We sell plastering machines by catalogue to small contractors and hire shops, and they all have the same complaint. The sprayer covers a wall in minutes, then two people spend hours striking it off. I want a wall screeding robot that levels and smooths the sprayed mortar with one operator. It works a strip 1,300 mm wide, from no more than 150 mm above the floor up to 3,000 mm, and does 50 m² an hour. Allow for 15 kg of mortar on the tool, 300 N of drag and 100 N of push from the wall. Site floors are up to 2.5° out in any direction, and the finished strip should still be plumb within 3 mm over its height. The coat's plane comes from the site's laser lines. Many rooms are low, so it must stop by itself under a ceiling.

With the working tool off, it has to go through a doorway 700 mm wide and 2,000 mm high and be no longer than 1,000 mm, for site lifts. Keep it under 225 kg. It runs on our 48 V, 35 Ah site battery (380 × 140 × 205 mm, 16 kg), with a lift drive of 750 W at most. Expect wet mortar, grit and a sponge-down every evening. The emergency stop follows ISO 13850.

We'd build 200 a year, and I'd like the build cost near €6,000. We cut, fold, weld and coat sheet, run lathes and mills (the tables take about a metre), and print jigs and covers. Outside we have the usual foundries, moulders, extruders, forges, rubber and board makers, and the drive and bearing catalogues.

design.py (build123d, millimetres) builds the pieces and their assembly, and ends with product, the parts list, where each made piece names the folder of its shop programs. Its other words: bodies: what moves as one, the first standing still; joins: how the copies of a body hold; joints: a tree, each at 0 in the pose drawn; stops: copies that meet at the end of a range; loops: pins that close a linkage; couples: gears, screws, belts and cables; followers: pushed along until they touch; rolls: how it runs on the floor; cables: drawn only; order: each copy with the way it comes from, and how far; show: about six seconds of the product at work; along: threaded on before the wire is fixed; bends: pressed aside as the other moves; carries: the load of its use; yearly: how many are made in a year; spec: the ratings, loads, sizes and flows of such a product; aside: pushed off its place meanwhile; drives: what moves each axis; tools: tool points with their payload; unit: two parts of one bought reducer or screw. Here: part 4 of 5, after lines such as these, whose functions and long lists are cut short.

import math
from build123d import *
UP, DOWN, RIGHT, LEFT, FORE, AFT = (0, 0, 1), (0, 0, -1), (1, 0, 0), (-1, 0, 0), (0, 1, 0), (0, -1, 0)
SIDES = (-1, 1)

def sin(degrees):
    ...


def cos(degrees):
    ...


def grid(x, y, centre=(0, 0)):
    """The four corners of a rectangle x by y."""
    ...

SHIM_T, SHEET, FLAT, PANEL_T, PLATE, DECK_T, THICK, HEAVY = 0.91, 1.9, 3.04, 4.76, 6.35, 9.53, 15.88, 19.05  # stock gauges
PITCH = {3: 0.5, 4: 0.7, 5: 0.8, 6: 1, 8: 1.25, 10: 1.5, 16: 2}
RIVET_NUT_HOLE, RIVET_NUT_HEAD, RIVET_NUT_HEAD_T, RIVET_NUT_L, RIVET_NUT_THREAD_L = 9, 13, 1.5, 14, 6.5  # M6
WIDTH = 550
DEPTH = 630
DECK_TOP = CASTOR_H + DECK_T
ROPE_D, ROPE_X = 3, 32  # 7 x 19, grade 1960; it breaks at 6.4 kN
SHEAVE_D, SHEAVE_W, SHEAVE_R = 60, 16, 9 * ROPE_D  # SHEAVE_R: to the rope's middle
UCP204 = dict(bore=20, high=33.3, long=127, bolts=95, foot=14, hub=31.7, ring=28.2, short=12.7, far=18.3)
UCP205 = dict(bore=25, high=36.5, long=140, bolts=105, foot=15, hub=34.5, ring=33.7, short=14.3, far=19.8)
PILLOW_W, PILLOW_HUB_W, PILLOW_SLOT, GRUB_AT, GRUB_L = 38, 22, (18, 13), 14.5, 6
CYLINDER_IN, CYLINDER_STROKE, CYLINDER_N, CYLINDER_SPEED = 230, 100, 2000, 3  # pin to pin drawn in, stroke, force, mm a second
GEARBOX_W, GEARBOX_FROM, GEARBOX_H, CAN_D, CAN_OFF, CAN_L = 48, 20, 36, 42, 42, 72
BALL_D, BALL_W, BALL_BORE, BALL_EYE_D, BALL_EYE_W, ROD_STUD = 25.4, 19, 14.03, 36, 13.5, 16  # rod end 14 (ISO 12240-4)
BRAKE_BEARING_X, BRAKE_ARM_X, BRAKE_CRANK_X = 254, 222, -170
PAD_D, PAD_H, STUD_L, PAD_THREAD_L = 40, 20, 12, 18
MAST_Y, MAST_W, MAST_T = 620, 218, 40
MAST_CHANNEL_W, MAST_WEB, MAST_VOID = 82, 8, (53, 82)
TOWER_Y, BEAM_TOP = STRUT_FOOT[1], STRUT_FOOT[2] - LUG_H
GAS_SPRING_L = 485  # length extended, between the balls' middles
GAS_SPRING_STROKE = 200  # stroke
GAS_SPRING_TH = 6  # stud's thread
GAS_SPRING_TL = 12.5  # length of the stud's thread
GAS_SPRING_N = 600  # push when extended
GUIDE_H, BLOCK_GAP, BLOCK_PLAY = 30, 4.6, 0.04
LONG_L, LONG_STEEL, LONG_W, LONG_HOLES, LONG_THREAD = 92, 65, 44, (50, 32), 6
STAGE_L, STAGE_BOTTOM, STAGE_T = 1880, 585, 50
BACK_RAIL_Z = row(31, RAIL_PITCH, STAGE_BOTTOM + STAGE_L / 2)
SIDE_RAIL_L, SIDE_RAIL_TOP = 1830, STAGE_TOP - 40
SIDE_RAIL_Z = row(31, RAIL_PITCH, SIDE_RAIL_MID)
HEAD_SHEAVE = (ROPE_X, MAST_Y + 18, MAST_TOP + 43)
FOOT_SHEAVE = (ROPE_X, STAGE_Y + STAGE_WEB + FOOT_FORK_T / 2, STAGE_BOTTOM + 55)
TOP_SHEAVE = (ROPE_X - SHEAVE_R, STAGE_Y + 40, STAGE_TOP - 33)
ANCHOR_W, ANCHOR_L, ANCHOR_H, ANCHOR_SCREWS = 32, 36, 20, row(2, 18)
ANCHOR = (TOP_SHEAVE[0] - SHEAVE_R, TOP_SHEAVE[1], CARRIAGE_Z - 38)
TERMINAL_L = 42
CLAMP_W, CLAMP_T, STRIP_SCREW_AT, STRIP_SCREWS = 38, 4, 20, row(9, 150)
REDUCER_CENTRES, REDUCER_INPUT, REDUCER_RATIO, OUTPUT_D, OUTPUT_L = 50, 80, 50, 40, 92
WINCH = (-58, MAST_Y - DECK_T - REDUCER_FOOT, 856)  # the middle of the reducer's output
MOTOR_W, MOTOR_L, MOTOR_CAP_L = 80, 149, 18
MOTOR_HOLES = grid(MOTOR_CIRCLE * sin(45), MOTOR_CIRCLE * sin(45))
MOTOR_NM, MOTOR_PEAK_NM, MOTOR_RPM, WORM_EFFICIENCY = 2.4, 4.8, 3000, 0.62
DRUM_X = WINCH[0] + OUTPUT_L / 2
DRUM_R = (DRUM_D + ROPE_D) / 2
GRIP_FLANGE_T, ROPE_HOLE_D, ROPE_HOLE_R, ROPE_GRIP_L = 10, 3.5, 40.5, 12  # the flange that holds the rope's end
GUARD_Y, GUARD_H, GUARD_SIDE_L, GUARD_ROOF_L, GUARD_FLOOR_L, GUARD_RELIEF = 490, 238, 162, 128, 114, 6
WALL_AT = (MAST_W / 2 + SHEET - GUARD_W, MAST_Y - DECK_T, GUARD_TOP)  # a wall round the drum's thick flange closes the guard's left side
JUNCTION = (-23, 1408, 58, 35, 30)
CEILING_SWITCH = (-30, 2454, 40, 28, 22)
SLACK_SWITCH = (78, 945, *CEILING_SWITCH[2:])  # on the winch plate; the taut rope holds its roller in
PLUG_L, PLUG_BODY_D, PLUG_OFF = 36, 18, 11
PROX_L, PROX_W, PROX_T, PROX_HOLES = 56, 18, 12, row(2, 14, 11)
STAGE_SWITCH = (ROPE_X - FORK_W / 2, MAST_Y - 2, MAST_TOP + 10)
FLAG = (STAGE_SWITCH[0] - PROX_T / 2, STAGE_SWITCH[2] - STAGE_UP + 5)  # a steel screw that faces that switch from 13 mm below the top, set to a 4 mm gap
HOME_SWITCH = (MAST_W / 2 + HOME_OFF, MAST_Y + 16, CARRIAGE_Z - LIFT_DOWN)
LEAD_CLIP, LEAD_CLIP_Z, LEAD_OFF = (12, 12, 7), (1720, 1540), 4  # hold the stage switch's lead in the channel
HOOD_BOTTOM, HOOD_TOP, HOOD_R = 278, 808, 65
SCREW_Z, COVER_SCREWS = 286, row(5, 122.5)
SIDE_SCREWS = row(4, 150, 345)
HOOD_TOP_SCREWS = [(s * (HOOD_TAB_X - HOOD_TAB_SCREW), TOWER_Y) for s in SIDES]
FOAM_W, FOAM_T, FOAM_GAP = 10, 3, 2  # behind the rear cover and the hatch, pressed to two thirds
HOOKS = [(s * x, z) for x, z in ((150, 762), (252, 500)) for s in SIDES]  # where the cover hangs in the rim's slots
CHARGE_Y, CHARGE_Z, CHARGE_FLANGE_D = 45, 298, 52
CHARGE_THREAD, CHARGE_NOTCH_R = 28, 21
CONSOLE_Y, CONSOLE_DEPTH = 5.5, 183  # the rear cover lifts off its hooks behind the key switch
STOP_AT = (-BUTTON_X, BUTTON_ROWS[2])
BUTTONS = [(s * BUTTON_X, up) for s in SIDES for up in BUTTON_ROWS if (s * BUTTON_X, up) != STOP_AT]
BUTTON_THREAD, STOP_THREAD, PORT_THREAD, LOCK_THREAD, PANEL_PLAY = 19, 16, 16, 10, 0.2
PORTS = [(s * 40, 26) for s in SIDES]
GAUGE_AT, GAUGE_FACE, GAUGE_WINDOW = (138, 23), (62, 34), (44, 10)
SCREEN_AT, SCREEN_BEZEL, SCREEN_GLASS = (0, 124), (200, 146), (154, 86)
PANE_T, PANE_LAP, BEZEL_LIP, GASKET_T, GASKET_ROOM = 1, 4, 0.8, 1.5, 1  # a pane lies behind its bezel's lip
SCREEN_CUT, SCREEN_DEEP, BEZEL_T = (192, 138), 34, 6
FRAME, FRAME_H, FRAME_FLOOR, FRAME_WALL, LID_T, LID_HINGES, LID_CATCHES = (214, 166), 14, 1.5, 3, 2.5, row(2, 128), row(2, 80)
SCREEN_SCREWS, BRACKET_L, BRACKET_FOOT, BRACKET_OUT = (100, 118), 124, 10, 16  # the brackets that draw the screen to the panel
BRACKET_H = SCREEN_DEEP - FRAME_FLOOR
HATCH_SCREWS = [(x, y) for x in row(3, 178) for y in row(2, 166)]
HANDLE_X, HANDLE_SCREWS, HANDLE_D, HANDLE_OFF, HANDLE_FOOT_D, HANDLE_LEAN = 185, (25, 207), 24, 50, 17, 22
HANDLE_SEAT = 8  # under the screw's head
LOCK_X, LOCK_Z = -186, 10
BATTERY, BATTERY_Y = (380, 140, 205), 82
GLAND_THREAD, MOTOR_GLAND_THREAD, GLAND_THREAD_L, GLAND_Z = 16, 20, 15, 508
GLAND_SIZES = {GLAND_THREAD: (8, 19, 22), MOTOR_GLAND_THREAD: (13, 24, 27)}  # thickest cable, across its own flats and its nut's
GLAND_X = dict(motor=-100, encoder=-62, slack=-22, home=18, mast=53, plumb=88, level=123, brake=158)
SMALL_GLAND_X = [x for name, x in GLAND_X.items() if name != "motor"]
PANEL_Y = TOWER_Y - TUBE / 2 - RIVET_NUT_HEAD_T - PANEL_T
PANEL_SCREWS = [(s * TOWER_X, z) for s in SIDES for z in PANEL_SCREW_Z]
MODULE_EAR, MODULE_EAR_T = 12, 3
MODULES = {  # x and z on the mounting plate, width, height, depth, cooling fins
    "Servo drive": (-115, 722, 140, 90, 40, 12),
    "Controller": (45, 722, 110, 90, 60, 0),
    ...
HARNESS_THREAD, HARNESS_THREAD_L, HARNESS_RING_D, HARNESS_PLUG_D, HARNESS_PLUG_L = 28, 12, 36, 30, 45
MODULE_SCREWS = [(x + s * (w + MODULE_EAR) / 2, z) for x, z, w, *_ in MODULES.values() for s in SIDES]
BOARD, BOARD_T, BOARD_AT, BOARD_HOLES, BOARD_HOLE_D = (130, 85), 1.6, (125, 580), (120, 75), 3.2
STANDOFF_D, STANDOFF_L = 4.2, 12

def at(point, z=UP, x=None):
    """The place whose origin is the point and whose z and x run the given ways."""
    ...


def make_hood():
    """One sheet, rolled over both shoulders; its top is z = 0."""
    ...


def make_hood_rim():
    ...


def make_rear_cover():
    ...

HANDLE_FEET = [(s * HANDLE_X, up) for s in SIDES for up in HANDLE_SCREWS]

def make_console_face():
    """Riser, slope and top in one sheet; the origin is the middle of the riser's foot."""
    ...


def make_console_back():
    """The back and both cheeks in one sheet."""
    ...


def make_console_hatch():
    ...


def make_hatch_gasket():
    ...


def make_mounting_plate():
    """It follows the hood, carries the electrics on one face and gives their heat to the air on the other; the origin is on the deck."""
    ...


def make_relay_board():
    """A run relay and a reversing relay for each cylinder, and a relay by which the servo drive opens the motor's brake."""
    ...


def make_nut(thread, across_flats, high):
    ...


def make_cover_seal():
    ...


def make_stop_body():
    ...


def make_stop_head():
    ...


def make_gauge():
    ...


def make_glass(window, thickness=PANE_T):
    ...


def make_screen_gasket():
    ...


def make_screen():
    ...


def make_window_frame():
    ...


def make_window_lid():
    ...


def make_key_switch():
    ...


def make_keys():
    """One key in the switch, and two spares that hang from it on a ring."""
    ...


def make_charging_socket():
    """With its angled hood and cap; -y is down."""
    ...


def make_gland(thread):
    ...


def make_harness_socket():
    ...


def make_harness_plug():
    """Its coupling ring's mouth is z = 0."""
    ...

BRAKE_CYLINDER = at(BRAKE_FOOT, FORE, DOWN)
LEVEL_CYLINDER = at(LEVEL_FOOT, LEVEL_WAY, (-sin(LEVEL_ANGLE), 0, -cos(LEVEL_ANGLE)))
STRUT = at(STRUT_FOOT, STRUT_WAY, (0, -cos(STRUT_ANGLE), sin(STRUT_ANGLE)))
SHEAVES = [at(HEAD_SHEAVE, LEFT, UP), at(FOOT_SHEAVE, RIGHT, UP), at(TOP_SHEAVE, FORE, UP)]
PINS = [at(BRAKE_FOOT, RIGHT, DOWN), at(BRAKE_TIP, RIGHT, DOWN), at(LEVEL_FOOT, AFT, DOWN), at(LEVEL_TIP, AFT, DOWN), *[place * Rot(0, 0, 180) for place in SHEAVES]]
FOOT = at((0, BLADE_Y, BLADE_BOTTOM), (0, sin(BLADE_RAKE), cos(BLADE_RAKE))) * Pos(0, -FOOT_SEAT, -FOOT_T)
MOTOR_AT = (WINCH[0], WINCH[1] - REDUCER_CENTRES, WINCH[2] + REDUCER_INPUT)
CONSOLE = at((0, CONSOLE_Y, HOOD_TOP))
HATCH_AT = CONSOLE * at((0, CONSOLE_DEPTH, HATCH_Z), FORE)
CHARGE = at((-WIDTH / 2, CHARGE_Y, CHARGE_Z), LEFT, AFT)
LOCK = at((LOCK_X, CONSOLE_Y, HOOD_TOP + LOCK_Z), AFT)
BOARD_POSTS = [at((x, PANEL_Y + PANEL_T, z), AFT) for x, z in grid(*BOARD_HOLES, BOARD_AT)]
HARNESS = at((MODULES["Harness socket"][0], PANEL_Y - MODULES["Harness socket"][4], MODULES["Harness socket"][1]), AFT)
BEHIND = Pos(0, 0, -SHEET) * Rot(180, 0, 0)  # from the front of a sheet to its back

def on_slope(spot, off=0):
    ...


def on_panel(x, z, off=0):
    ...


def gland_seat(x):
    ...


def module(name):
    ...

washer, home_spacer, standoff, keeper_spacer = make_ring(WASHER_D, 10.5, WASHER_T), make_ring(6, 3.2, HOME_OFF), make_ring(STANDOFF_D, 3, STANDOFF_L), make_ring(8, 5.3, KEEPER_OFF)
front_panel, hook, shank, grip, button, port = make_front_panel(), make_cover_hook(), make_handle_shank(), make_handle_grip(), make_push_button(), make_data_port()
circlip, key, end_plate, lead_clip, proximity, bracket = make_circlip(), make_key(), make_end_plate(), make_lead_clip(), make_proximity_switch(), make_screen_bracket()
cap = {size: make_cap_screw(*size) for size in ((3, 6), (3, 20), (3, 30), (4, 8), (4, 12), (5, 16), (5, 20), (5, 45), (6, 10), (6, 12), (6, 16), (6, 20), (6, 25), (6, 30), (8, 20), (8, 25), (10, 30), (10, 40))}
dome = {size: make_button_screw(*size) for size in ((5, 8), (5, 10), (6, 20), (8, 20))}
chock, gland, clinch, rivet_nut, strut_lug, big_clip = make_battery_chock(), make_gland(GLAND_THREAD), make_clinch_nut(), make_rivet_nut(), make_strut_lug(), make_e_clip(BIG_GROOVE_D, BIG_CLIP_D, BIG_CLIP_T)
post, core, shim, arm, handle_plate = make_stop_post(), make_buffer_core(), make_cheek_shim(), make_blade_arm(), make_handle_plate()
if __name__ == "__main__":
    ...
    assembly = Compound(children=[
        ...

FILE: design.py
        *[on_panel(x, GLAND_Z) * make_nut(GLAND_THREAD, GLAND_SIZES[GLAND_THREAD][2], 5) for x in SMALL_GLAND_X],  # Cable gland nut
        gland_seat(GLAND_X["motor"]) * make_gland(MOTOR_GLAND_THREAD),  # Motor cable gland-1
        on_panel(GLAND_X["motor"], GLAND_Z) * make_nut(MOTOR_GLAND_THREAD, GLAND_SIZES[MOTOR_GLAND_THREAD][2], 5),  # Motor cable gland nut-1
        on_panel(0, DECK_TOP, -PANEL_T) * make_mounting_plate(),  # Mounting plate-1
        *[on_panel(x, z) * cap[6, 20] for x, z in PANEL_SCREWS],  # Mounting plate screw
        module("Servo drive"),  # Servo drive-1
        module("Controller"),  # Controller-1
        module("Converter"),  # Converter-1
        module("Braking resistor"),  # Braking resistor-1
        module("Terminal strip"),  # Terminal strip-1
        module("Contactor"),  # Contactor-1
        module("Main fuse"),  # Main fuse-1
        module("Fuse block"),  # Fuse block-1
        module("Safety relay"),  # Safety relay-1
        on_panel(*MODULES["Harness socket"][:2]) * make_harness_socket(),  # Harness socket-1
        HARNESS * make_harness_plug(),  # Harness plug-1
        *[on_panel(x, z, MODULE_EAR_T) * cap[4, 8] for x, z in MODULE_SCREWS],  # Module screw
        *[place * standoff for place in BOARD_POSTS],  # Standoff
        on_panel(*BOARD_AT, STANDOFF_L - PANEL_T) * make_relay_board(),  # Relay board-1
        *[place * Pos(0, 0, STANDOFF_L + BOARD_T) * cap[3, 6] for place in BOARD_POSTS],  # Board screw

        Location((0, 0, HOOD_TOP)) * make_hood(),  # Hood-1
        at((0, 2 * SHEET + FOAM_GAP, HOOD_TOP - SHEET), AFT) * make_hood_rim(),  # Hood rim-1
        at((0, SHEET + FOAM_GAP, HOOD_TOP - SHEET), AFT) * make_cover_seal(),  # Rear cover seal-1
        *[at((0, DEPTH - SHEET / 2, HOOD_TOP - SHEET), (0, -s, 0), (s, 0, 0)) * Pos(0, 0, -SHEET / 2) * front_panel for s in SIDES],  # Front panel
        *[at((s * WIDTH / 2, y, SCREW_Z), (s, 0, 0)) * dome[5, 8] for s in SIDES for y in SIDE_SCREWS],  # Hood screw
        *[Location((x, y, HOOD_TOP)) * dome[5, 8] for x, y in HOOD_TOP_SCREWS],  # Hood top screw
        at((0, SHEET, HOOD_TOP), AFT) * make_rear_cover(),  # Rear cover-1
        *[at((x - FLAT / 2, SHEET, z), RIGHT) * hook for x, z in HOOKS],  # Cover hook
        *[at((x, 0, SCREW_Z), AFT) * dome[5, 8] for x in COVER_SCREWS],  # Rear cover screw
        CHARGE * make_charging_socket(),  # Charging socket-1
        CHARGE * BEHIND * make_nut(CHARGE_THREAD, 32, 5),  # Charging socket nut-1

        CONSOLE * make_console_face(),  # Console face-1
        CONSOLE * make_console_back(),  # Console back-1
        *[on_slope(spot) * button for spot in BUTTONS],  # Push button
        *[on_slope(spot) * BEHIND * make_nut(BUTTON_THREAD, 22, 3) for spot in BUTTONS],  # Push button nut
        on_slope(STOP_AT) * make_stop_body(),  # Emergency stop-1
        on_slope(STOP_AT) * make_stop_head(),  # Emergency stop head-1
        *[on_slope(spot) * port for spot in PORTS],  # Data port
        *[on_slope(spot) * BEHIND * make_nut(STOP_THREAD, 19, 4) for spot in (STOP_AT, *PORTS)],  # Panel nut
        on_slope(GAUGE_AT) * make_gauge(),  # Battery gauge-1
        on_slope(GAUGE_AT, 3 - BEZEL_LIP) * make_glass(GAUGE_WINDOW),  # Battery gauge glass-1
        on_slope(SCREEN_AT) * make_window_frame(),  # Screen window frame-1
        on_slope(SCREEN_AT) * make_window_lid(),  # Screen window lid-1
        on_slope(SCREEN_AT, FRAME_FLOOR) * make_screen(),  # Touch screen-1
        on_slope(SCREEN_AT, FRAME_FLOOR + BEZEL_T - BEZEL_LIP) * make_glass(SCREEN_GLASS),  # Touch screen glass-1
        on_slope(SCREEN_AT, FRAME_FLOOR + BEZEL_T - BEZEL_LIP - PANE_T) * make_screen_gasket(),  # Touch screen gasket-1
        *[on_slope(SCREEN_AT, -BRACKET_H) * Rot(0, 0, turn) * Pos(0, SCREEN_SCREWS[1] / 2) * bracket for turn in (180, 0)],  # Screen bracket
        *[on_slope(spot, -BRACKET_H) * BEHIND * cap[4, 8] for spot in grid(*SCREEN_SCREWS, SCREEN_AT)],  # Screen screw
        *[HATCH_AT * Pos(*spot) * BEHIND * clinch for spot in HATCH_SCREWS],  # Hatch nut
        HATCH_AT * Pos(0, 0, FOAM_GAP - FOAM_T) * make_hatch_gasket(),  # Hatch gasket-1
        HATCH_AT * Pos(0, 0, FOAM_GAP) * make_console_hatch(),  # Console hatch-1
        *[HATCH_AT * Pos(*spot, FOAM_GAP + SHEET) * dome[5, 10] for spot in HATCH_SCREWS],  # Hatch screw
        *[on_slope(spot) * Rot(0, 0, 180 * (spot[1] == HANDLE_SCREWS[1])) * shank for spot in HANDLE_FEET],  # Handle shank
        *[on_slope((s * HANDLE_X, sum(HANDLE_SCREWS) / 2), HANDLE_OFF) * Rot(90, 0, 0) * grip for s in SIDES],  # Handle grip
        *[on_slope((s * HANDLE_X, sum(HANDLE_SCREWS) / 2)) * BEHIND * handle_plate for s in SIDES],  # Handle plate
        *[on_slope(spot, HANDLE_SEAT) * cap[6, 16] for spot in HANDLE_FEET],  # Handle screw
        LOCK * make_key_switch(),  # Key switch-1
        LOCK * BEHIND * make_nut(LOCK_THREAD, 12, 2.5),  # Key switch nut-1
        LOCK * make_keys(),  # Keys-1
    ])


# ================================================================ rope and cables
def station(body, point, way):
    return [body, [round(v, 2) for v in point], [round(v, 4) for v in way.normalized()]]


def lay(d, *corners):
    """Straight from corner to corner, each rounded to five diameters. A name among the corners is the body that carries those after it."""
    points, body = [], "base"
    for corner in corners:
        if isinstance(corner, str):
            body = corner
        else:
            points.append((body, Vector(corner)))
    stations = [station(*points[0], points[1][1] - points[0][1])]
    for k, ((_, a), (body, b), (_, c)) in enumerate(zip(points, points[1:], points[2:])):
        into, out = b - a, c - b
        room = min(into.length * (0.95 if k == 0 else 0.48), out.length * (0.95 if k == len(points) - 3 else 0.48))
        back = min(max(5 * d * math.tan(math.radians(into.get_angle(out) / 2)), 3 * d), room)
        stations += [station(body, b - into.normalized() * back, into), station(body, b + out.normalized() * back, out)]
    return stations + [station(*points[-1], points[-1][1] - points[-2][1])]


def wrap(body, centre, u, v, radius, start, end, drift=(0, 0, 0)):
    """Round a sheave or drum, by angles from u toward v."""
    steps, u, v = round((end - start) / 45), Vector(u), Vector(v)
    angles = [start + 45 * k for k in range(steps + 1)]
    return [station(body, Vector(centre) + (u * cos(a) + v * sin(a)) * radius + Vector(drift) * (k / steps), v * cos(a) - u * sin(a)) for k, a in enumerate(angles)]


def coil(body, y, spine):
    """A hanging coiled lead; the spine gives x, z and the turns down to the next point."""
    stations = []
    for (x0, z0, turns), (x1, z1, _) in zip(spine, spine[1:]):
        step = Vector(x1 - x0, 0, z1 - z0) / (4 * turns)
        for k in range(4 * turns):
            out, along = Vector(sin(90 * k), cos(90 * k), 0), Vector(cos(90 * k), -sin(90 * k), 0)
            stations.append(station(body, Vector(x0, y, z0) + step * k + out * COIL_R, along * (COIL_R * math.pi / 2) + step))
    return stations


def cable(d, stations, finish="black rubber"):
    return {"d": d, "finish": finish, "through": stations}


def terminal(name, off=0):
    x, z, _, height, *_ = MODULES[name]
    return (x + off, PANEL_Y - 20, z - height / 2 - 4)


def board_terminal(off, edge=-1):
    return (BOARD_AT[0] + off, PANEL_Y - STANDOFF_L + PANEL_T - BOARD_T - 1, BOARD_AT[1] + edge * (BOARD[1] / 2 - 7))


def jumper(d, a, b, y, finish="black rubber"):
    """From terminal to terminal in front of the mounting plate."""
    return cable(d, lay(d, a, (a[0], y, a[2]), (b[0], y, b[2]), b), finish)


def through_gland(name, end, y):
    """The last corners of a cable that comes from the mast's side, through the mounting plate, to a terminal."""
    return "base", (GLAND_X[name], TOWER_Y + 120, GLAND_Z), (GLAND_X[name], y, GLAND_Z), (end[0], y, end[2]), end


def into_plug(k, z):
    """The last corners of a lead of the hood's harness, which comes up or down from the height z; ten lie round the first in the plug's back."""
    x, up = (10 * cos(36 * k), 10 * sin(36 * k)) if k else (0, 0)
    end = (HARNESS * Pos(x, up, HARNESS_PLUG_L)).position
    y = 40 + (up if z > end.Z else -up)
    return (end.X, y, z), (end.X, y, end.Z), end


def from_console(d, spot, deep, k):
    start, clear = on_slope(spot, -deep).position, on_slope(spot, -deep - 4 * d).position
    return cable(d, lay(d, start, clear, (0.8 * start.X, max(clear.Y - 25, 60), HOOD_TOP - 25), *into_plug(k, 700)))


def can_end(place):
    return [(place * Pos(-CAN_OFF, 0, GEARBOX_FROM + GEARBOX_H + CAN_L + off)).position for off in (0, 28)]


COIL_D, COIL_R = 4, 13
LONG_COIL_Y, LONG_COIL = 660, [(-160, 2345, 4), (-162, 2250, 7), (-165, 2125, 15), (-169, 1890, 15), (-174, 1690, 11), (-185, 1560, 3), (-198, 1528, 0)]
SHORT_COIL_Y, SHORT_COIL = 560, [(98, 1320, 12), (104, 1220, 20), (128, 1060, 0)]
SENSOR_Y = MAST_Y - PLUG_OFF
PLUS, MINUS = [(x, BATTERY_Y - 40, DECK_TOP + BATTERY[2] + 12) for x in (-110, -150)]
MOTOR_LEFT, MOTOR_TOP = MOTOR_AT[0] - MOTOR_W / 2, MOTOR_AT[2] + MOTOR_L
DRUM_TURNS = 12.25  # three stay on at the lowest position, just over fifteen lie side by side at the highest
FIRST_TURN_X, LEAD_Y = DRUM_X + GRIP_FLANGE_T + ROPE_D / 2, MAST_Y + MAST_WEB + LEAD_OFF
SLACK_LEAD_Y = (GUARD_Y + GUARD_FLOOR_L + WALL_AT[1]) / 2

HOIST_ROPE = (
    [station("drum", (DRUM_X + x, WINCH[1], WINCH[2] - ROPE_HOLE_R), Vector(RIGHT)) for x in (1, GRIP_FLANGE_T)]
    + wrap("mast", (FIRST_TURN_X, *WINCH[1:]), FORE, UP, DRUM_R, 45 - 360 * DRUM_TURNS, 0, (ROPE_X - FIRST_TURN_X, 0, 0))
    + wrap("mast", HEAD_SHEAVE, AFT, UP, SHEAVE_R, 0, 180)
    + wrap("stage", FOOT_SHEAVE, AFT, DOWN, SHEAVE_R, 0, 180)
    + wrap("stage", TOP_SHEAVE, RIGHT, UP, SHEAVE_R, 0, 180)
    + [station("carriage", Vector(ANCHOR) + (0, 0, ANCHOR_H / 2 + TERMINAL_L), Vector(DOWN))]
)

# Supply rails
#   48 V, 40 A fuse: the battery (35 Ah, with its management board and thermistor) > main fuse > contactor's first pole
#       > servo drive (20 A, 40 A peak), which has the braking resistor. Leads of 6 mm2.
#   Charging, 15 A fuse: side socket > fuse block > main fuse > battery. The charger is a separate unit, so there is no mains and no earth.
#   48 V, 5 A fuse: main fuse > fuse block > key switch > gauge and converter; the return is a lead from the battery to the terminal strip.
#   24 V, 10 A: converter > terminal strip > contactor's second pole > relay board (7.5 A fuse).
#   24 V, 2 A fuse: terminal strip > fuse block and back, by a two-core cable > controller with its sensors, touch screen, buttons and safety relay.
# Stop circuit (ISO 13850)
#   The emergency stop's two contacts are the safety relay's two channels. The relay feeds the contactor's coil (0.3 A) and the drive's safe torque off,
#       so a stop halts the lift and the three cylinders and lets the motor's spring brake close. Its signal contact clears the controller's outputs.
#   Twisting the stop out starts nothing. The relay pulls in again only when the top right button's second contact is closed and opened,
#       in series with the contactor's mirror contact; a move then needs a new press.
# Loads
#   Servo motor: servo drive, by the power cable (4 x 2.5 mm2, 10 thick). Its encoder: servo drive, by the encoder cable.
#   Motor brake (0.5 A): relay K7, by two cores of the encoder cable, handed on from the drive's terminals. Only the drive's brake output
#       feeds K7's coil: it opens the brake once the motor holds the load, and drops it at any alarm.
#   Plumb, level and wheel-brake cylinders (2 A each): run and reversing relays K1-K2, K3-K4 and K5-K6, a two-core cable each.
#   Coils of K1-K6: the controller's outputs, by the eight-core cable. Servo drive: the control cable, with pulse, enable and choice of torque limit out, ready and alarm back.
#   Ceiling switch (long coiled lead), stage switch and inclinometer (RS-485): junction box > short coiled lead > controller.
#       Both switches open when met, and are looped on through the control cable to the drive's upward limit input.
#   Slack switch: the drive's downward limit input; it opens when the rope hangs loose, and the drum stops within 6 mm. Home switch: the controller.
#   Five buttons and touch screen: the controller. Both data ports: the touch screen.
#   Every lead of the hood (console, key switch, charging socket) ends in one keyed plug, which is undone behind the rear cover.
#       The charging socket and the key switch have its four 23 A poles; the five buttons share one common pole.
# Overload: the drive trips at CARRIAGE_PULL while only the carriage rises, and at STAGE_PULL above that. A snagged blade then takes 560 N at most,
#   where 950 N would tip the robot, and the rope has a margin of 6. The controller slows the winch before any buffer is met.
CABLES = [
    cable(ROPE_D, HOIST_ROPE, "dark steel"),
    cable(COIL_D, lay(COIL_D, "stage", (CEILING_SWITCH[0] - CEILING_SWITCH[2] / 2, 671, 2444), (-68, 665, 2444), (-80, 662, 2462), (-114, 660, 2460), (-149, 660, 2410), (-172, 672, 2362))
          + coil("stage", LONG_COIL_Y, LONG_COIL)
          + wrap("stage", (LONG_COIL[-1][0], LONG_COIL_Y + COIL_R, LONG_COIL[-1][1] - COIL_R), RIGHT, UP, COIL_R, 135, 585, (0, -2 * COIL_D, 0))
          + lay(COIL_D, "stage", (-192, 660, 1486), (-166, 640, 1452), "mast", (-124, SENSOR_Y, JUNCTION[1]), (JUNCTION[0] - JUNCTION[2] / 2 - PLUG_L, SENSOR_Y, JUNCTION[1]))),
    cable(COIL_D, lay(COIL_D, "mast", (JUNCTION[0], MAST_Y - JUNCTION[4], JUNCTION[1]), (JUNCTION[0], 562, JUNCTION[1]), (JUNCTION[0], 562, 1321), (70, 565, 1322))
          + wrap("mast", (SHORT_COIL[0][0], SHORT_COIL_Y + COIL_D, SHORT_COIL[0][1] + COIL_R + 2), RIGHT, UP, COIL_R, -90, 225, (0, 2 * COIL_D, 0))
          + coil("mast", SHORT_COIL_Y, SHORT_COIL)
          + lay(COIL_D, "mast", (120, 570, 1052), (140, 565, 1010), (134, 540, 640), *through_gland("mast", terminal("Controller", 38), 92))),
    cable(4, lay(4, "mast", (JUNCTION[0] - JUNCTION[2] / 2, SENSOR_Y, 1380), (-72, SENSOR_Y, 1380), (-72, SENSOR_Y, 1328), (-42, SENSOR_Y - 20, 1328), (-42, SENSOR_Y - 45, 1360), (-42, SENSOR_Y - 45, 1398), (-42, MAST_Y - JUNCTION[4], 1398))),
    cable(3, lay(3, "mast", (FLAG[0], LEAD_Y, STAGE_SWITCH[2] - PROX_W / 2), (FLAG[0], LEAD_Y, 1460), (JUNCTION[0], 639, JUNCTION[1]), (JUNCTION[0], MAST_Y, JUNCTION[1]))),
    cable(4, lay(4, "mast", (HOME_SWITCH[0] + PROX_T / 2, *HOME_SWITCH[1:]), (HOME_SWITCH[0] + PROX_T / 2, 618, HOME_SWITCH[2]), (125, 618, 300), "base", (150, 590, GLAND_Z), *through_gland("home", terminal("Controller", 30), 98))),
    cable(4, lay(4, "mast", (SLACK_SWITCH[0], SLACK_LEAD_Y, SLACK_SWITCH[1] - SLACK_SWITCH[2] / 2), (SLACK_SWITCH[0], SLACK_LEAD_Y, 720), *through_gland("slack", terminal("Servo drive", 53), 70))),
    cable(10, lay(10, "mast", (MOTOR_LEFT, 486, MOTOR_TOP - 22), (MOTOR_LEFT - 32, 486, MOTOR_TOP - 22), (-122, 486, 760), *through_gland("motor", terminal("Servo drive", 20), 80))),
    cable(6, lay(6, "mast", (MOTOR_LEFT, 512, MOTOR_TOP + 7), (MOTOR_LEFT - 20, 512, MOTOR_TOP + 7), (-126, 512, 760), *through_gland("encoder", terminal("Servo drive", 35), 88))),
    cable(5, lay(5, "plumb barrel", *can_end(STRUT), "base", (70, 325, 755), *through_gland("plumb", board_terminal(-37), 110))),
    cable(5, lay(5, "level barrel", *can_end(LEVEL_CYLINDER), *through_gland("level", board_terminal(-2), 110))),
    cable(5, lay(5, "brake barrel", *can_end(BRAKE_CYLINDER), "base", (BRAKE_CRANK_X, 366, 450), (150, 400, 460), *through_gland("brake", board_terminal(33), 110))),
    cable(6, lay(6, PLUS, (*PLUS[:2], 500), (-65, 42, terminal("Main fuse")[2]), terminal("Main fuse", -15)), "red plastic"),
    cable(6, lay(6, MINUS, (*MINUS[:2], terminal("Servo drive")[2]), terminal("Servo drive", -35))),
    cable(4, lay(4, terminal("Harness socket", -11), (-233, MINUS[1], terminal("Harness socket")[2] - 15), (-233, MINUS[1], PLUS[2] - 6), (MINUS[0] - 12, MINUS[1], PLUS[2] - 6))),
    jumper(4, terminal("Harness socket", -6), terminal("Fuse block", 8), 66, "red plastic"),
    jumper(4, terminal("Harness socket"), terminal("Safety relay", -6), 56),
    jumper(5, terminal("Harness socket", 5), terminal("Terminal strip", -15), 62),
    jumper(6, terminal("Harness socket", 11), terminal("Controller", -14), 72),
    cable(3, lay(3, (MINUS[0] + 8, *MINUS[1:]), (MINUS[0] + 8, MINUS[1], 590), (-39, MINUS[1], terminal("Terminal strip")[2]), terminal("Terminal strip", -31))),
    jumper(4, terminal("Main fuse", 22), terminal("Fuse block", -10), 114, "red plastic"),
    jumper(6, terminal("Main fuse", 15), terminal("Contactor", 15), 96, "red plastic"),
    jumper(6, terminal("Contactor", -15), terminal("Servo drive", -48), 90, "red plastic"),
    jumper(4, terminal("Servo drive", -10), terminal("Braking resistor", 0), 100),
    jumper(5, terminal("Servo drive", 47), terminal("Controller", -38), 100),
    jumper(3, terminal("Servo drive", 41), board_terminal(46), 74),
    jumper(3, terminal("Servo drive", 5), board_terminal(44, 1), 66),
    jumper(4, terminal("Safety relay", -2), terminal("Contactor", -7), 52),
    jumper(3, terminal("Safety relay", 1), terminal("Terminal strip", -8), 48),
    jumper(3, terminal("Safety relay", 4), terminal("Controller", -22), 52),
    jumper(3, terminal("Safety relay", 7), terminal("Servo drive", -22), 58),
    jumper(3, terminal("Terminal strip", -27), terminal("Fuse block"), 106, "red plastic"),
    jumper(5, terminal("Terminal strip", 10), terminal("Fuse block", 13), 122),
    jumper(5, terminal("Terminal strip", -22), terminal("Contactor"), 84),
    jumper(5, terminal("Terminal strip", 20), terminal("Converter"), 86),
    jumper(4, terminal("Terminal strip", 0), terminal("Controller", -30), 102),
    jumper(4, terminal("Terminal strip", 28), board_terminal(-40, 1), 102),
    jumper(6, terminal("Controller", 22), board_terminal(12, 1), 80),
    from_console(6, SCREEN_AT, SCREEN_DEEP - FRAME_FLOOR, 0),
    from_console(5, STOP_AT, 30, 6),
    from_console(3, GAUGE_AT, 16, 9),
    *[from_console(3, spot, 37, k) for k, spot in zip((4, 3, 10, 1, 2), BUTTONS)],

    cable(3, lay(3, (LOCK_X, CONSOLE_Y + 24, HOOD_TOP + LOCK_Z), (LOCK_X, 54, HOOD_TOP + LOCK_Z), (-160, 60, HOOD_TOP + LOCK_Z), (-160, 60, HOOD_TOP - 40), *into_plug(5, 700))),
    *[cable(4, lay(4, (-WIDTH / 2 + 18, CHARGE_Y + y, CHARGE_Z), (-230, CHARGE_Y + y, CHARGE_Z), *into_plug(k, 480)), finish) for k, y, finish in ((7, -5, "black rubber"), (8, 5, "red plastic"))],
    *[cable(4, lay(4, *[on_slope((x, along), -deep).position for along, deep in ((up, 14), (up, 50), (100, 50), (100, SCREEN_DEEP - FRAME_FLOOR))])) for x, up in PORTS],
]


# ================================================================ the product
def copies(name, *numbers):
    return [f"{name}-{k}" for k in numbers]


def upto(name, last, first=1):
    return copies(name, *range(first, last + 1))


def made(material, finish):
    return {"material": material, "finish": finish}


def unit(name, material, finish, grams, *threads):
    return {"bought": name, "material": material, "finish": finish, "grams": grams, **({"threads": list(threads)} if threads else {})}


def thread(male, d, start, end, pitch=None):
    return {"male": male, "d": d, "pitch": pitch or PITCH[d], "from": list(start), "to": list(end)}


def barrel(d, length, pitch=1):
    return thread(True, d, (0, 0, 0), (0, 0, -length), pitch)


def panel_nut(d, high, grams, pitch=1):
    return unit(f"panel nut M{d} x {pitch}", "nickel brass", "nickel", grams, thread(False, d, (0, 0, 0), (0, 0, high), pitch))


def grub_thread(size):
    return thread(False, 6, (0, -GRUB_AT, size["high"] + size["ring"] / 2), (0, -GRUB_AT, size["high"] + size["bore"] / 2))


def put(names, way=None, travel=0):
    return {"put": [names] if isinstance(names, str) else names, **({"from": [round(v, 5) for v in way], "travel": travel} if way else {})}


def put_by(names, *path):
    return {"put": [names] if isinstance(names, str) else names, "path": [list(move) for move in path]}


def group(name, *steps):
    return {"group": name, "steps": list(steps)}


def way(place, local=UP):
    return tuple((place * Pos(*local)).position - place.position)


def capped(k, side):
    return put(f"Sheave cap-{k}", UP, 30), put(f"Sheave cap screw-{2 * k}", side, 20), put(f"Sheave cap screw-{2 * k - 1}", [-v for v in side], 20)


def pinned(k, *further):
    return put_by(f"Pin-{k}", [round(60 * v) for v in way(PINS[k - 1])], *further), put(f"E-clip-{k}", UP, 20)


def sheave_group(k):
    out = way(SHEAVES[k - 1])
    return group(f"sheave {k}", put(f"Sheave-{k}"), put([f"Sheave bearing outer ring-{k}", f"Sheave bearing inner ring-{k}"], out, 20), put(f"Sheave circlip-{k}", out, 12),
                 put(f"Sheave spacer-{2 * k}", out, 12), put(f"Sheave spacer-{2 * k - 1}", [-v for v in out], 12))


def buffer_steps(*numbers):
    return [put(copies(name, *numbers), FORE, 50) for name in ("Carriage buffer", "Buffer core", "Buffer screw")]


def pillow_unit(k):
    return [f"Pillow block-{k}", f"Pillow block ring-{k}"]


def hinge(name, on, moves, point, axis, **more):
    return {"name": name, "type": "hinge", "on": on, "moves": moves, "at": list(point), "axis": list(axis), **more}


def slide(name, on, moves, point, axis, low, high):
    return {"name": name, "type": "slide", "on": on, "moves": moves, "at": list(point), "axis": list(axis), "range": [low, high]}


def ball(name, on, moves, point, axis, tilt):
    return {"name": name, "type": "ball", "on": on, "moves": moves, "at": list(point), "axis": list(axis), "range": [-tilt, tilt]}


def stroke(length):
    return CYLINDER_IN - length, CYLINDER_IN + CYLINDER_STROKE - length


def cylinder_drive(joint, by, arm):
    """The cylinder's force and speed, on an arm of so many millimetres. Its end switches are set to the joint's range."""
    return {"joint": joint, "by": by, "rated": round(CYLINDER_N * arm / 1000), "peak": round(1.2 * CYLINDER_N * arm / 1000), "speed": round(math.degrees(CYLINDER_SPEED / arm), 2), "brake": True}


def lift_drive(joint):
    """What motor and worm can give; the drive's torque limits hold the rope to CARRIAGE_PULL and STAGE_PULL."""
    pull = REDUCER_RATIO * WORM_EFFICIENCY * 1000 / DRUM_R
    return {"joint": joint, "by": ["Servo motor-1", "Servo rotor-1"], "rated": round(MOTOR_NM * pull), "peak": round(MOTOR_PEAK_NM * pull),
            "speed": round(MOTOR_RPM / 60 / REDUCER_RATIO * 2 * math.pi * DRUM_R), "brake": True}


S235, S355, DC01, AL5052, AL6061, AL6063 = "mild steel S235", "structural steel S355", "steel DC01", "aluminium 5052-H32", "aluminium 6061-T6", "aluminium 6063-T6"
BLACK, GREEN, GREY, BRIGHT, ZINC = "#1f2022 paint", "#46ab4c paint", "#85858a paint", "aluminium", "zinc steel"
MADE = {
    "Deck": made(S235, BLACK), "Rear skirt": made(S235, BLACK), "Side skirt": made(S235, BLACK), "Tower leg": made(S235, BLACK), "Tower beam": made(S235, BLACK),
    "Gusset": made(S235, BLACK), "Hood tab": made(S235, BLACK), "Lug": made(S235, BLACK), "Strut lug": made(S235, BLACK), "Pin": made("steel C45", "blackened steel"),
    "Brake shaft": made(S355, "blackened steel"), "Brake arm": made(S235, "blackened steel"), "Brake crank": made(S235, "blackened steel"),
    "Roll shaft": made(S355, "blackened steel"), "Cradle plate": made(S235, "blackened steel"), "Cradle ear": made(S235, "blackened steel"), "Level arm": made(S235, "blackened steel"),
    "Cross shaft": made("hardened shaft steel", "bright steel"), "Strut foot": made(S235, BLACK), "Strut tube": made(S235, BLACK), "Strut sleeve": made(S235, BLACK),
    "Strut pin": made("hardened shaft steel", "bright steel"), "Buffer core": made("steel C45", "blackened steel"),
    "Fixed stage": made(AL6063, BRIGHT), "Moving stage": made(AL6063, GREY), "Stop post": made(AL6061, BRIGHT), "Head bracket": made(AL6061, BRIGHT), "Foot fork": made(AL6061, BRIGHT),
    "Bridge": made(AL6061, BRIGHT), "Rope keeper": made("stainless steel 304", "stainless steel"), "Sheave": made("steel C45", "blackened steel"), "Sheave spacer": made("stainless steel 303", "stainless steel"),
    "Winch plate": made(AL6061, BRIGHT), "Drum": made("steel C45", "blackened steel"), "Drum shaft": made("steel C45", "blackened steel"), "End plate": made(S235, ZINC), "Drum guard": made(DC01, BLACK),
    "Cheek": made(AL6061, BRIGHT), "Cross plate": made(AL6061, BRIGHT), "Rope anchor": made(AL6061, BRIGHT), "Cheek shim": made("stainless steel 304", "stainless steel"), "Blade arm": made(AL6061, BRIGHT),
    "Blade web": made(AL6061, GREY), "Blade flange": made(AL6061, GREY), "Blade foot": made(AL6063, GREY), "Blade strip": made("stainless spring steel 301", "stainless steel"), "Clamp bar": made(AL6061, BRIGHT),
    "Battery strap": made("galvanised steel DX51D", ZINC), "Mounting plate": made(AL5052, BRIGHT), "Relay board": made("FR4", "green plastic"),
    "Battery chock": made(S235, BLACK), "Handle plate": made(S235, GREEN),
    "Hood": made(DC01, GREEN), "Hood rim": made(DC01, GREEN), "Front panel": made(DC01, GREEN), "Rear cover": made(DC01, GREEN), "Cover hook": made(DC01, GREEN),
    "Console face": made(DC01, GREEN), "Console back": made(DC01, GREEN), "Console hatch": made(DC01, GREEN), "Screen bracket": made("galvanised steel DX51D", ZINC),
    "Deck rib": made(S235, BLACK), "Spring lug": made(S235, BLACK), "Castor nut plate": made(S235, ZINC), "Stage buffer core": made("steel C45", "blackened steel"),
    "Sheave cap": made("stainless steel 304", "stainless steel"), "Guard wall": made(DC01, BLACK), "Hatch gasket": made("foam", "black rubber"),
}
STANDARD = {
    "Castor bolt": "ISO4017 M8x12", "Grub screw": "ISO4026 M6x6", "Bearing washer": "ISO7089 M10", "Deck bearing screw": "ISO4762 M10x40", "Mast bearing screw": "ISO4762 M10x30",
    "E-clip": "DIN6799 8", "Ear set screw": "ISO4026 M6x12", "Stage block screw": "ISO4762 M5x20", "Stop post screw": "ISO7380 M8x20", "Head bracket screw": "ISO10642 M5x12",
    "Keeper screw": "ISO4762 M5x45", "Sheave bearing outer ring": "BEARING 6200", "Sheave bearing inner ring": "BEARING 6200", "Winch plate screw": "ISO4762 M8x25",
    "Reducer screw": "ISO10642 M8x30", "Motor screw": "ISO4762 M6x20", "Rope set screw": "ISO4026 M5x8", "End plate screw": "ISO4762 M8x20", "Guard screw": "ISO7380 M5x8",
    "Back rail screw": "ISO4762 M5x16", "Side rail screw": "ISO4762 M5x16", "Foot fork screw": "ISO4762 M5x16", "Bridge screw": "ISO4762 M5x16", "Carriage block screw": "ISO4762 M5x16",
    "Cross plate screw": "ISO4762 M6x25", "Anchor screw": "ISO4762 M6x30", "Terminal nut": "ISO7040 M6", "Strip screw": "ISO7380 M6x20", "Blade screw": "ISO4762 M8x25",
    "Sensor screw": "ISO4762 M4x12", "Saddle screw": "ISO4762 M4x12", "Ceiling switch screw": "ISO4762 M4x12", "Proximity switch screw": "ISO4762 M3x20",
    "Strap screw": "ISO4762 M6x10", "Mounting plate screw": "ISO4762 M6x20", "Module screw": "ISO4762 M4x8", "Standoff": "STANDOFF M3x12", "Board screw": "ISO4762 M3x6",
    "Hood screw": "ISO7380 M5x8", "Hood top screw": "ISO7380 M5x8", "Rear cover screw": "ISO7380 M5x8", "Handle screw": "ISO4762 M6x16",
    "Screen screw": "ISO4762 M4x8", "Hatch nut": "CLINCH M5", "Hatch screw": "ISO7380 M5x10", "Rear skirt nut": "CLINCH M5", "Side skirt nut": "CLINCH M5",
    "Deck bearing nut": "ISO7040 M10", "Reducer nut": "ISO7040 M8", "Pinch screw": "ISO4762 M5x16", "Strut pin clip": "DIN6799 12", "Buffer screw": "ISO4762 M6x16",
    "Flag screw": "ISO4762 M6x12", "Flag nut": "ISO4032 M6", "Blade arm screw": "ISO4762 M6x25", "Home switch screw": "ISO4762 M3x30",
    "Castor screw": "ISO4762 M8x25", "Sheave cap screw": "ISO4762 M4x8", "Guard wall screw": "ISO7380 M5x10", "Slack switch screw": "ISO4762 M4x12",
    "Stage buffer screw": "ISO4762 M6x20", "Blade arm dowel": "ISO2338 8x30",
}
SWIVEL_CASTOR = "swivel castor, top plate 120 x 78, 200 x 50 polyurethane, 250 kg"
FIXED_CASTOR = "fixed castor, top plate 120 x 78, 200 x 50 polyurethane, 250 kg"
PILLOW_204, PILLOW_205 = "cast housing P204 with insert ball bearing UC204, bore 20", "cast housing P205 with insert ball bearing UC205, bore 25"
CLEVIS_CYLINDER = "electric linear actuator 24 V 2 A, 2000 N, 3 mm/s, stroke 100, self-locking to 3000 N, adjustable end switches, clevis ends"
BALL_CYLINDER = "electric linear actuator 24 V 2 A, 2000 N, 3 mm/s, stroke 100, self-locking to 3000 N, adjustable end switches, PTFE-lined ball eye and M16 stud"
GAS_SPRING = f"gas spring 8/18, stroke {GAS_SPRING_STROKE}, length {GAS_SPRING_L}, {GAS_SPRING_N} N, ball sockets"
LEVER_SWITCH, ROD_SWITCH = "limit switch with roller lever, spring return, 24 V 3 A, IP67", "limit switch with roller rod, spring return, 24 V 3 A, IP67"
FERRULE, HARNESS_CONNECTOR = "polyurethane ferrule for 20 mm bar, 30 x 45, 90 Shore A", "keyed circular connector, shell 28, insert 28-11, 4 poles of 23 A and 18 of 13 A"
REDUCER = "worm gearbox reducer NMRV050, 50:1, hollow output 25, servo flange 80"
SERVO = "brushless servo motor 48 V 750 W, 2.4 N m, 3000 rpm, 80 flange, with 24 V spring brake and 2500-line encoder"
STOP_BUTTON, GAUGE = "emergency stop button 16 mm, twist release, 2 NC, 5 A", "battery gauge 48 V, snap-in"
WINDOW, SCREEN, HANDLE, KEY_SWITCH = "hinged protective window for a 7 inch panel", "touch screen panel 7 inch, 24 V 5 W", "tubular handle 24, holes 182 apart", "key switch M10, 60 V 5 A, with keys"
ORANGE, CAST, DARK = "#d9864e plastic", "#44473f paint", "black plastic"
UNITS = {
    "Hole plug": unit("slitted blanking plug for a 20 mm hole in 3 mm sheet", "pa6", DARK, 2),
    "Swivel castor plate": unit(SWIVEL_CASTOR, "zinc steel", ZINC, 560), "Swivel castor fork": unit(SWIVEL_CASTOR, "zinc steel", ZINC, 900),
    "Swivel castor wheel": unit(SWIVEL_CASTOR, "polyurethane on nylon", ORANGE, 1240),
    "Fixed castor bracket": unit(FIXED_CASTOR, "zinc steel", ZINC, 1040), "Fixed castor wheel": unit(FIXED_CASTOR, "polyurethane on nylon", ORANGE, 1240),
    "Pillow block": unit(PILLOW_204, "cast iron", CAST, 588), "Pillow block ring": unit(PILLOW_204, "bearing steel 100Cr6", "bright steel", 72, grub_thread(UCP204)),
    "Cradle bearing": unit(PILLOW_205, "cast iron", CAST, 715), "Cradle bearing ring": unit(PILLOW_205, "bearing steel 100Cr6", "bright steel", 86, grub_thread(UCP205)),
    "Brake pad": unit("rubber buffer 40 x 20, stud M8 x 12", "rubber", "black rubber", 55, barrel(8, STUD_L, PITCH[8])),
    "Stage buffer": unit(FERRULE, "rubber", "#8a8150 plastic", 22), "Stop post buffer": unit(FERRULE, "rubber", "#8a8150 plastic", 22),
    "Carriage buffer": unit("polyurethane bush 30 x 20, 30 long, 90 Shore A", "rubber", "#8a8150 plastic", 14),
    "Cylinder": unit(CLEVIS_CYLINDER, "aluminium and steel", BRIGHT, 1050), "Cylinder rod": unit(CLEVIS_CYLINDER, "stainless steel", "chrome", 420),
    "Plumb cylinder": unit(BALL_CYLINDER, "aluminium and steel", BLACK, 1050), "Plumb cylinder ball": unit(BALL_CYLINDER, "bearing steel 100Cr6", "chrome", 45),
    "Plumb cylinder rod": unit(BALL_CYLINDER, "stainless steel", "chrome", 350, thread(True, ROD_STUD, (0, 0, 0), (0, 0, THICK))),
    "Gas spring tube": unit(GAS_SPRING, "mild steel S235", "black paint", 150), "Gas spring rod": unit(GAS_SPRING, "steel C35", "chrome", 107),
    "Gas spring stud": unit(GAS_SPRING, "zinc steel", ZINC, 9, barrel(GAS_SPRING_TH, GAS_SPRING_TL)),
    "Rivet nut": unit("blind rivet nut M6, flat head, sheet 0.5-3, steel", "zinc steel", ZINC, 4, thread(False, 6, (0, 0, RIVET_NUT_THREAD_L - RIVET_NUT_L), (0, 0, -RIVET_NUT_L))),
    "Home switch spacer": unit("aluminium spacer 6 x 3.2 x 10", "aluminium", BRIGHT, 1), "Lead clip": unit("self-adhesive clip for a 3 mm lead", "pa6", DARK, 1),
    "Mounting plate seal": unit("self-adhesive EPDM foam tape 16 x 5", "foam", "black rubber", 25), "Rear cover seal": unit("self-adhesive EPDM foam tape 10 x 3, soft", "foam", "black rubber", 6),
    "Stage block": unit("profile rail carriage 20, flanged, 17.8 kN", "bearing steel", "ground steel", 400),
    "Carriage block": unit("profile rail carriage 20, long, 21.2 kN", "bearing steel", "blackened steel", 390, *[thread(False, 5, (x, y, GUIDE_H), (x, y, GUIDE_H - LONG_THREAD)) for x, y in grid(*LONG_HOLES)]),
    "Back rail": unit(f"profile rail 20, {STAGE_L} long", "bearing steel", "dark steel", round(2.21 * STAGE_L)),
    "Side rail": unit(f"profile rail 20, {SIDE_RAIL_L:.0f} long", "bearing steel", "dark steel", round(2.21 * SIDE_RAIL_L)),
    "Keeper spacer": unit("aluminium spacer 8 x 5.3 x 30", "aluminium", BRIGHT, 5),
    "Sheave circlip": unit("internal circlip DIN 472 30 x 1.2", "spring steel", "blackened steel", 2) | {"flexible": True},
    "Drum key": unit("parallel key DIN 6885 A 8 x 7 x 50", "steel C45", "bright steel", 21),
    "Reducer": unit(REDUCER, "aluminium A380", "#9aa4ad paint", 2100, *[thread(False, 6, (x, y - REDUCER_CENTRES, REDUCER_INPUT), (x, y - REDUCER_CENTRES, REDUCER_INPUT - 14)) for x, y in MOTOR_HOLES]),
    "Reducer output": unit(REDUCER, "cast iron and bronze", "bright steel", 1000), "Reducer worm": unit(REDUCER, "case-hardening steel 16MnCr5", "bright steel", 400),
    "Servo motor": unit(SERVO, "aluminium, steel and copper", BRIGHT, 2500), "Servo encoder cap": unit(SERVO, "pa6", DARK, 120), "Servo rotor": unit(SERVO, "steel", "bright steel", 880),
    "Rope terminal": unit("swage terminal M6 for 3 mm wire rope", "stainless steel 316", "stainless steel", 18, barrel(6, ANCHOR_H + 12)),
    "Junction box": unit("sensor junction box, 3 ports, 24 V, IP67", "pa6", DARK, 70, thread(True, 12, (-JUNCTION[2] / 2, 0, PLUG_OFF), (-JUNCTION[2] / 2 - 8, 0, PLUG_OFF), 1)),
    "Sensor plug": unit("M12 plug, A-coded, 4 poles", "pa6", DARK, 18, thread(False, 12, (0, 0, 0), (0, 0, 9), 1)),
    "Inclinometer": unit("two-axis inclinometer, 0.01 degree, RS-485, 24 V 1 W", "aluminium", BLACK, 120),
    "Cable saddle": unit("cable saddle for a 4 mm lead", "pa6", "grey plastic", 4),
    "Ceiling switch": unit(LEVER_SWITCH, "zinc", "#74747a paint", 90), "Ceiling switch lever": unit(LEVER_SWITCH, "stainless steel 304", "dark steel", 18),
    "Slack switch": unit(ROD_SWITCH, "zinc", "#74747a paint", 90), "Slack switch lever": unit(ROD_SWITCH, "stainless steel 304", "stainless steel", 30),
    "Proximity switch": unit("inductive proximity switch, 24 V, range 10 mm", "pa6", "#c8562a plastic", 40),
    "Battery": unit("lithium iron phosphate battery 48 V 35 Ah with protection board and thermistor", "steel case", "#2a4f8f paint", 16000),
    "Servo drive": unit("servo drive 48 V, 20 A, 40 A peak, with safe torque off, torque limits, limit inputs and brake output", "aluminium", BLACK, 650), "Controller": unit("logic controller 24 V 6 W, 16 inputs, 12 transistor outputs, RS-485", "abs", "grey plastic", 400),
    "Converter": unit("dc converter 48 V to 24 V 10 A", "aluminium", BRIGHT, 300), "Braking resistor": unit("braking resistor 10 ohm 100 W, aluminium cased", "aluminium", BRIGHT, 180),
    "Terminal strip": unit("terminal strip, 10 poles, 2.5 mm2, 24 A", "pa6", "white plastic", 50), "Contactor": unit("two-pole dc contactor 48 V 100 A, coil 24 V, with mirror contact", "pa6 and copper", DARK, 350),
    "Main fuse": unit("fuse holder with 40 A 58 V fuse", "pa6", DARK, 45), "Fuse block": unit("three-way fuse block with 5 A, 15 A and 2 A 58 V mini blade fuses", "pa6", DARK, 30),
    "Cable gland": unit("cable gland M16 x 1.5, long thread, cable 4 to 8 mm, nylon, IP68", "pa6", DARK, 7, barrel(GLAND_THREAD, GLAND_THREAD_L, 1.5)), "Cable gland nut": panel_nut(GLAND_THREAD, 5, 6, 1.5),
    "Motor cable gland": unit("cable gland M20 x 1.5, long thread, cable 7 to 13 mm, nylon, IP68", "pa6", DARK, 11, barrel(MOTOR_GLAND_THREAD, GLAND_THREAD_L, 1.5)),
    "Motor cable gland nut": panel_nut(MOTOR_GLAND_THREAD, 5, 9, 1.5),
    "Safety relay": unit("safety relay 24 V 3 W, two channels, monitored reset, 3 safety contacts and a signal contact", "pa6", "yellow plastic", 190),
    "Harness socket": unit(f"socket of a {HARNESS_CONNECTOR}, in a surface case", "aluminium", DARK, 110,
                           thread(True, HARNESS_THREAD, (0, 0, MODULES["Harness socket"][4]), (0, 0, MODULES["Harness socket"][4] + HARNESS_THREAD_L), 1.5)),
    "Harness plug": unit(f"plug of a {HARNESS_CONNECTOR}", "aluminium", DARK, 80, thread(False, HARNESS_THREAD, (0, 0, 0), (0, 0, HARNESS_THREAD_L + 1), 1.5)),
    "Charging socket": unit("charging socket 60 V 15 A, angled, with cap", "pa6", DARK, 60, barrel(CHARGE_THREAD, 18, 1.5)), "Charging socket nut": panel_nut(CHARGE_THREAD, 5, 12, 1.5),
    "Push button": unit("panel push button 19 mm, momentary, flush, 2 NO, 5 A", "stainless steel 304", "stainless steel", 25, barrel(BUTTON_THREAD, 16)), "Push button nut": panel_nut(BUTTON_THREAD, 3, 4),
    "Emergency stop": unit(STOP_BUTTON, "pa6", "#b99a22 plastic", 12, barrel(STOP_THREAD, 12)), "Emergency stop head": unit(STOP_BUTTON, "pa6", "#a8201a plastic", 5),
    "Data port": unit("panel USB socket M16 with cap", "pa6", DARK, 10, barrel(PORT_THREAD, 14)), "Panel nut": panel_nut(STOP_THREAD, 4, 4),
    "Battery gauge": unit(GAUGE, "abs", DARK, 22), "Battery gauge glass": unit(GAUGE, "acrylic", "#3fae49 plastic", 1),
    "Screen window frame": unit(WINDOW, "pc", "#8d9094 plastic", 60), "Screen window lid": unit(WINDOW, "pc", "clear", 105),
    "Touch screen": unit(SCREEN, "abs", "#3b404c plastic", 520, *[thread(False, 4, (x, y, -SCREEN_DEEP), (x, y, 8 - SCREEN_DEEP)) for x, y in grid(*SCREEN_SCREWS)]),
    "Touch screen glass": unit(SCREEN, "glass", "#3f92e0 plastic", 35), "Touch screen gasket": unit(SCREEN, "foam", "black rubber", 1),
    "Handle shank": unit(HANDLE, "aluminium A380", "#9b9b9f paint", 60), "Handle grip": unit(HANDLE, "aluminium", "#77777a paint", 50),
    "Key switch": unit(KEY_SWITCH, "zinc", "chrome", 14, barrel(LOCK_THREAD, 12, 0.75)), "Keys": unit(KEY_SWITCH, "brass", "brass", 12), "Key switch nut": panel_nut(LOCK_THREAD, 2.5, 1, 0.75),
}

FACE = way(on_slope((0, 0)))  # square out of the console's slope
INSIDE = tuple(-v for v in FACE)
UNDER_BLADE = way(FOOT, DOWN)
WHEELS = ["left swivel wheel", "right swivel wheel", "left fixed wheel", "right fixed wheel"]
WHEEL_COPIES = upto("Swivel castor wheel", 2) + upto("Fixed castor wheel", 2)

product = {
    "name": "Wall screeding robot",
    "yearly": 200,
    "pieces": {**{name: {"folder": name.lower().replace(" ", "_"), **piece} for name, piece in MADE.items()}, **{name: {"bought": size} for name, size in STANDARD.items()}, **UNITS},
    "bodies": {
        "base": ["Deck-1"],
        "left fork": ["Swivel castor fork-1"],
        "right fork": ["Swivel castor fork-2"],
        **{body: [copy] for body, copy in zip(WHEELS, WHEEL_COPIES)},
        "brake shaft": ["Brake shaft-1", "Brake crank-1", "Pin-2", "E-clip-2", *upto("Brake arm", 2), *upto("Brake pad", 2), *upto("Pillow block ring", 2), *upto("Grub screw", 2)],
        "brake barrel": ["Cylinder-1"],
        "brake rod": ["Cylinder rod-1"],
        "cradle": ["Cradle plate-1", "Roll shaft-1", "Level arm-1", "Cross shaft-1", "Pin-4", "E-clip-4", *upto("Cradle ear", 2), *upto("Ear set screw", 2), *upto("Cradle bearing ring", 2),
                   *copies("Pillow block ring", 3, 4), *copies("Grub screw", 3, 4, 7, 8)],
        "level barrel": ["Cylinder-2"],
        "level rod": ["Cylinder rod-2"],
        "mast": ["Fixed stage-1", *upto("Pillow block", 6, 3), *upto("Bearing washer", 12, 5), *upto("Mast bearing screw", 8),
                 *upto("Stage block", 4), *upto("Stage block screw", 16), "Stop post-1", "Stop post buffer-1", "Stop post screw-1", "Head bracket-1", *upto("Head bracket screw", 2),
                 "Sheave cap-1", *upto("Sheave cap screw", 2), "Gas spring stud-2", "Guard wall-1", *upto("Guard wall screw", 2), "Slack switch-1", *upto("Slack switch screw", 2),
                 "Pin-5", "E-clip-5", "Sheave bearing inner ring-1", *upto("Sheave spacer", 2), "Rope keeper-1", *upto("Keeper spacer", 2), *upto("Keeper screw", 2),
                 "Winch plate-1", *upto("Winch plate screw", 4), "Reducer-1", *upto("Reducer screw", 4), *upto("Reducer nut", 4), "Servo motor-1", "Servo encoder cap-1", *upto("Motor screw", 4), "Drum guard-1", *upto("Guard screw", 2),
                 "Junction box-1", "Sensor plug-1", "Inclinometer-1", "Cable saddle-1", *upto("Sensor screw", 4), *upto("Saddle screw", 2), *upto("Proximity switch", 2), *upto("Proximity switch screw", 2),
                 *upto("Home switch spacer", 2), *upto("Home switch screw", 2), *upto("Lead clip", 2)],
        "strut": ["Strut tube-1", "Strut foot-1", "Strut sleeve-1", "Plumb cylinder rod-1", "Cross shaft-2", *upto("Pinch screw", 2), *copies("Pillow block ring", 5, 6), *copies("Grub screw", 5, 6)],
        "foot ball": ["Plumb cylinder ball-1"],
        "plumb barrel": ["Plumb cylinder-1"],
        "gas rod": ["Gas spring rod-1"],
        "gas tube": ["Gas spring tube-1"],
        "ceiling lever": ["Ceiling switch lever-1"],
        "slack lever": ["Slack switch lever-1"],
        "drum": ["Drum-1", "Drum shaft-1", "Reducer output-1", "Rope set screw-1", *upto("Drum key", 2), *upto("End plate", 2), *upto("End plate screw", 2)],
        "rotor": ["Servo rotor-1", "Reducer worm-1"],
        "stage": ["Moving stage-1", *upto("Back rail", 2), *upto("Side rail", 2), *upto("Back rail screw", 2 * len(BACK_RAIL_Z)), *upto("Side rail screw", 2 * len(SIDE_RAIL_Z)),
                  *upto("Stage buffer", 2), *upto("Carriage buffer", 4), *upto("Buffer core", 4), *upto("Buffer screw", 4), "Stop post-2", "Stop post screw-2", "Flag screw-1", "Flag nut-1",
                  *upto("Stage buffer core", 2), *upto("Stage buffer screw", 2), "Stop post buffer-2", "Sheave cap-2", *upto("Sheave cap screw", 4, 3),
                  "Foot fork-1", *upto("Foot fork screw", 4), "Bridge-1", *upto("Bridge screw", 4), *copies("Pin", 6, 7), *copies("E-clip", 6, 7),
                  *copies("Sheave bearing inner ring", 2, 3), *upto("Sheave spacer", 6, 3), "Ceiling switch-1", *upto("Ceiling switch screw", 2)],
        "carriage": ["Cross plate-1", *upto("Carriage block", 2), *upto("Cheek", 2), *upto("Carriage block screw", 8), *upto("Cross plate screw", 6), "Rope anchor-1", *upto("Anchor screw", 2),
                     *upto("Cheek shim", 2), *upto("Blade arm", 2), *upto("Blade arm dowel", 2), *upto("Blade arm screw", 8),
                     "Rope terminal-1", "Terminal nut-1", "Blade web-1", "Blade flange-1", "Blade foot-1", "Blade strip-1", "Clamp bar-1", *upto("Strip screw", len(STRIP_SCREWS)), *upto("Blade screw", 4)],
        **{f"{name} sheave": [f"Sheave-{k}", f"Sheave bearing outer ring-{k}", f"Sheave circlip-{k}"] for k, name in enumerate(("head", "foot", "top"), 1)},
        "lid": ["Screen window lid-1"],
    },
    "joins": [  # steel is MIG welded; the console's seams are TIG welded all round, watertight; the hood's other sheets and the blade's aluminium are TIG stitched
        *[[copy, "Deck-1", "weld"] for copy in ("Rear skirt-1", *upto("Side skirt", 2), *upto("Tower leg", 2), *upto("Gusset", 2), *upto("Lug", 2), *upto("Battery chock", 4), *upto("Deck rib", 2))],
        ["Spring lug-1", "Tower beam-1", "weld"],
        *[[a, b, "weld"] for k in (1, 2) for a, b in (("Tower beam-1", f"Tower leg-{k}"), (f"Gusset-{k}", f"Tower leg-{k}"), (f"Hood tab-{k}", f"Tower leg-{k}"), (f"Strut lug-{k}", "Tower beam-1"), (f"Side skirt-{k}", "Rear skirt-1"))],
        *[[copy, "Brake shaft-1", "weld"] for copy in ("Brake crank-1", *upto("Brake arm", 2))],
        *[[copy, "Cradle plate-1", "weld"] for copy in ("Roll shaft-1", "Level arm-1", *upto("Cradle ear", 2))],
        *[[copy, "Strut tube-1", "weld"] for copy in ("Strut foot-1", "Strut sleeve-1")],
        *[[copy, "Blade web-1", "weld"] for copy in ("Blade flange-1", "Blade foot-1")],
        *[[copy, "Hood-1", "weld"] for copy in ("Hood rim-1", "Console face-1", "Console back-1", *upto("Front panel", 2))],
        ["Console back-1", "Console face-1", "weld"],
        *[[copy, "Rear cover-1", "weld"] for copy in upto("Cover hook", len(HOOKS))],
        *[[copy, sheet, "weld"] for copy in upto("Handle plate", 2) for sheet in ("Console face-1", "Console back-1")],
        *[[copy, "Rear skirt-1", "press"] for copy in upto("Rear skirt nut", 5)],
        *[[f"Side skirt nut-{k + 1}", f"Side skirt-{k // 4 + 1}", "press"] for k in range(8)],
        *[[f"Rivet nut-{k + 1}", f"Tower leg-{k // 3 + 1}", "crimp"] for k in range(6)],
        ["Mounting plate seal-1", "Mounting plate-1", "glue"],
        ["Rear cover seal-1", "Hood rim-1", "glue"],
        ["Hatch gasket-1", "Console hatch-1", "glue"],
        *[[f"{buffer}-{k}", f"{core}-{k}", "glue"] for buffer, core in (("Stage buffer", "Stage buffer core"), ("Stop post buffer", "Stop post")) for k in (1, 2)],
        *[[f"Blade arm dowel-{k}", f"Blade arm-{k}", "press"] for k in (1, 2)],
        *[[copy, "Fixed stage-1", "glue"] for copy in upto("Lead clip", 2)],
        *[[f"Sheave bearing outer ring-{k}", f"Sheave-{k}", "press"] for k in (1, 2, 3)],
        *[[f"Sheave circlip-{k}", f"Sheave-{k}", "snap"] for k in (1, 2, 3)],
        *[[copy, "Mounting plate-1", "press"] for copy in upto("Standoff", 4)],
        *[[copy, "Console back-1", "press"] for copy in upto("Hatch nut", len(HATCH_SCREWS))],
        ["Hole plug-1", "Rear skirt-1", "snap"],
        ["Battery gauge-1", "Console face-1", "snap"],
    ],
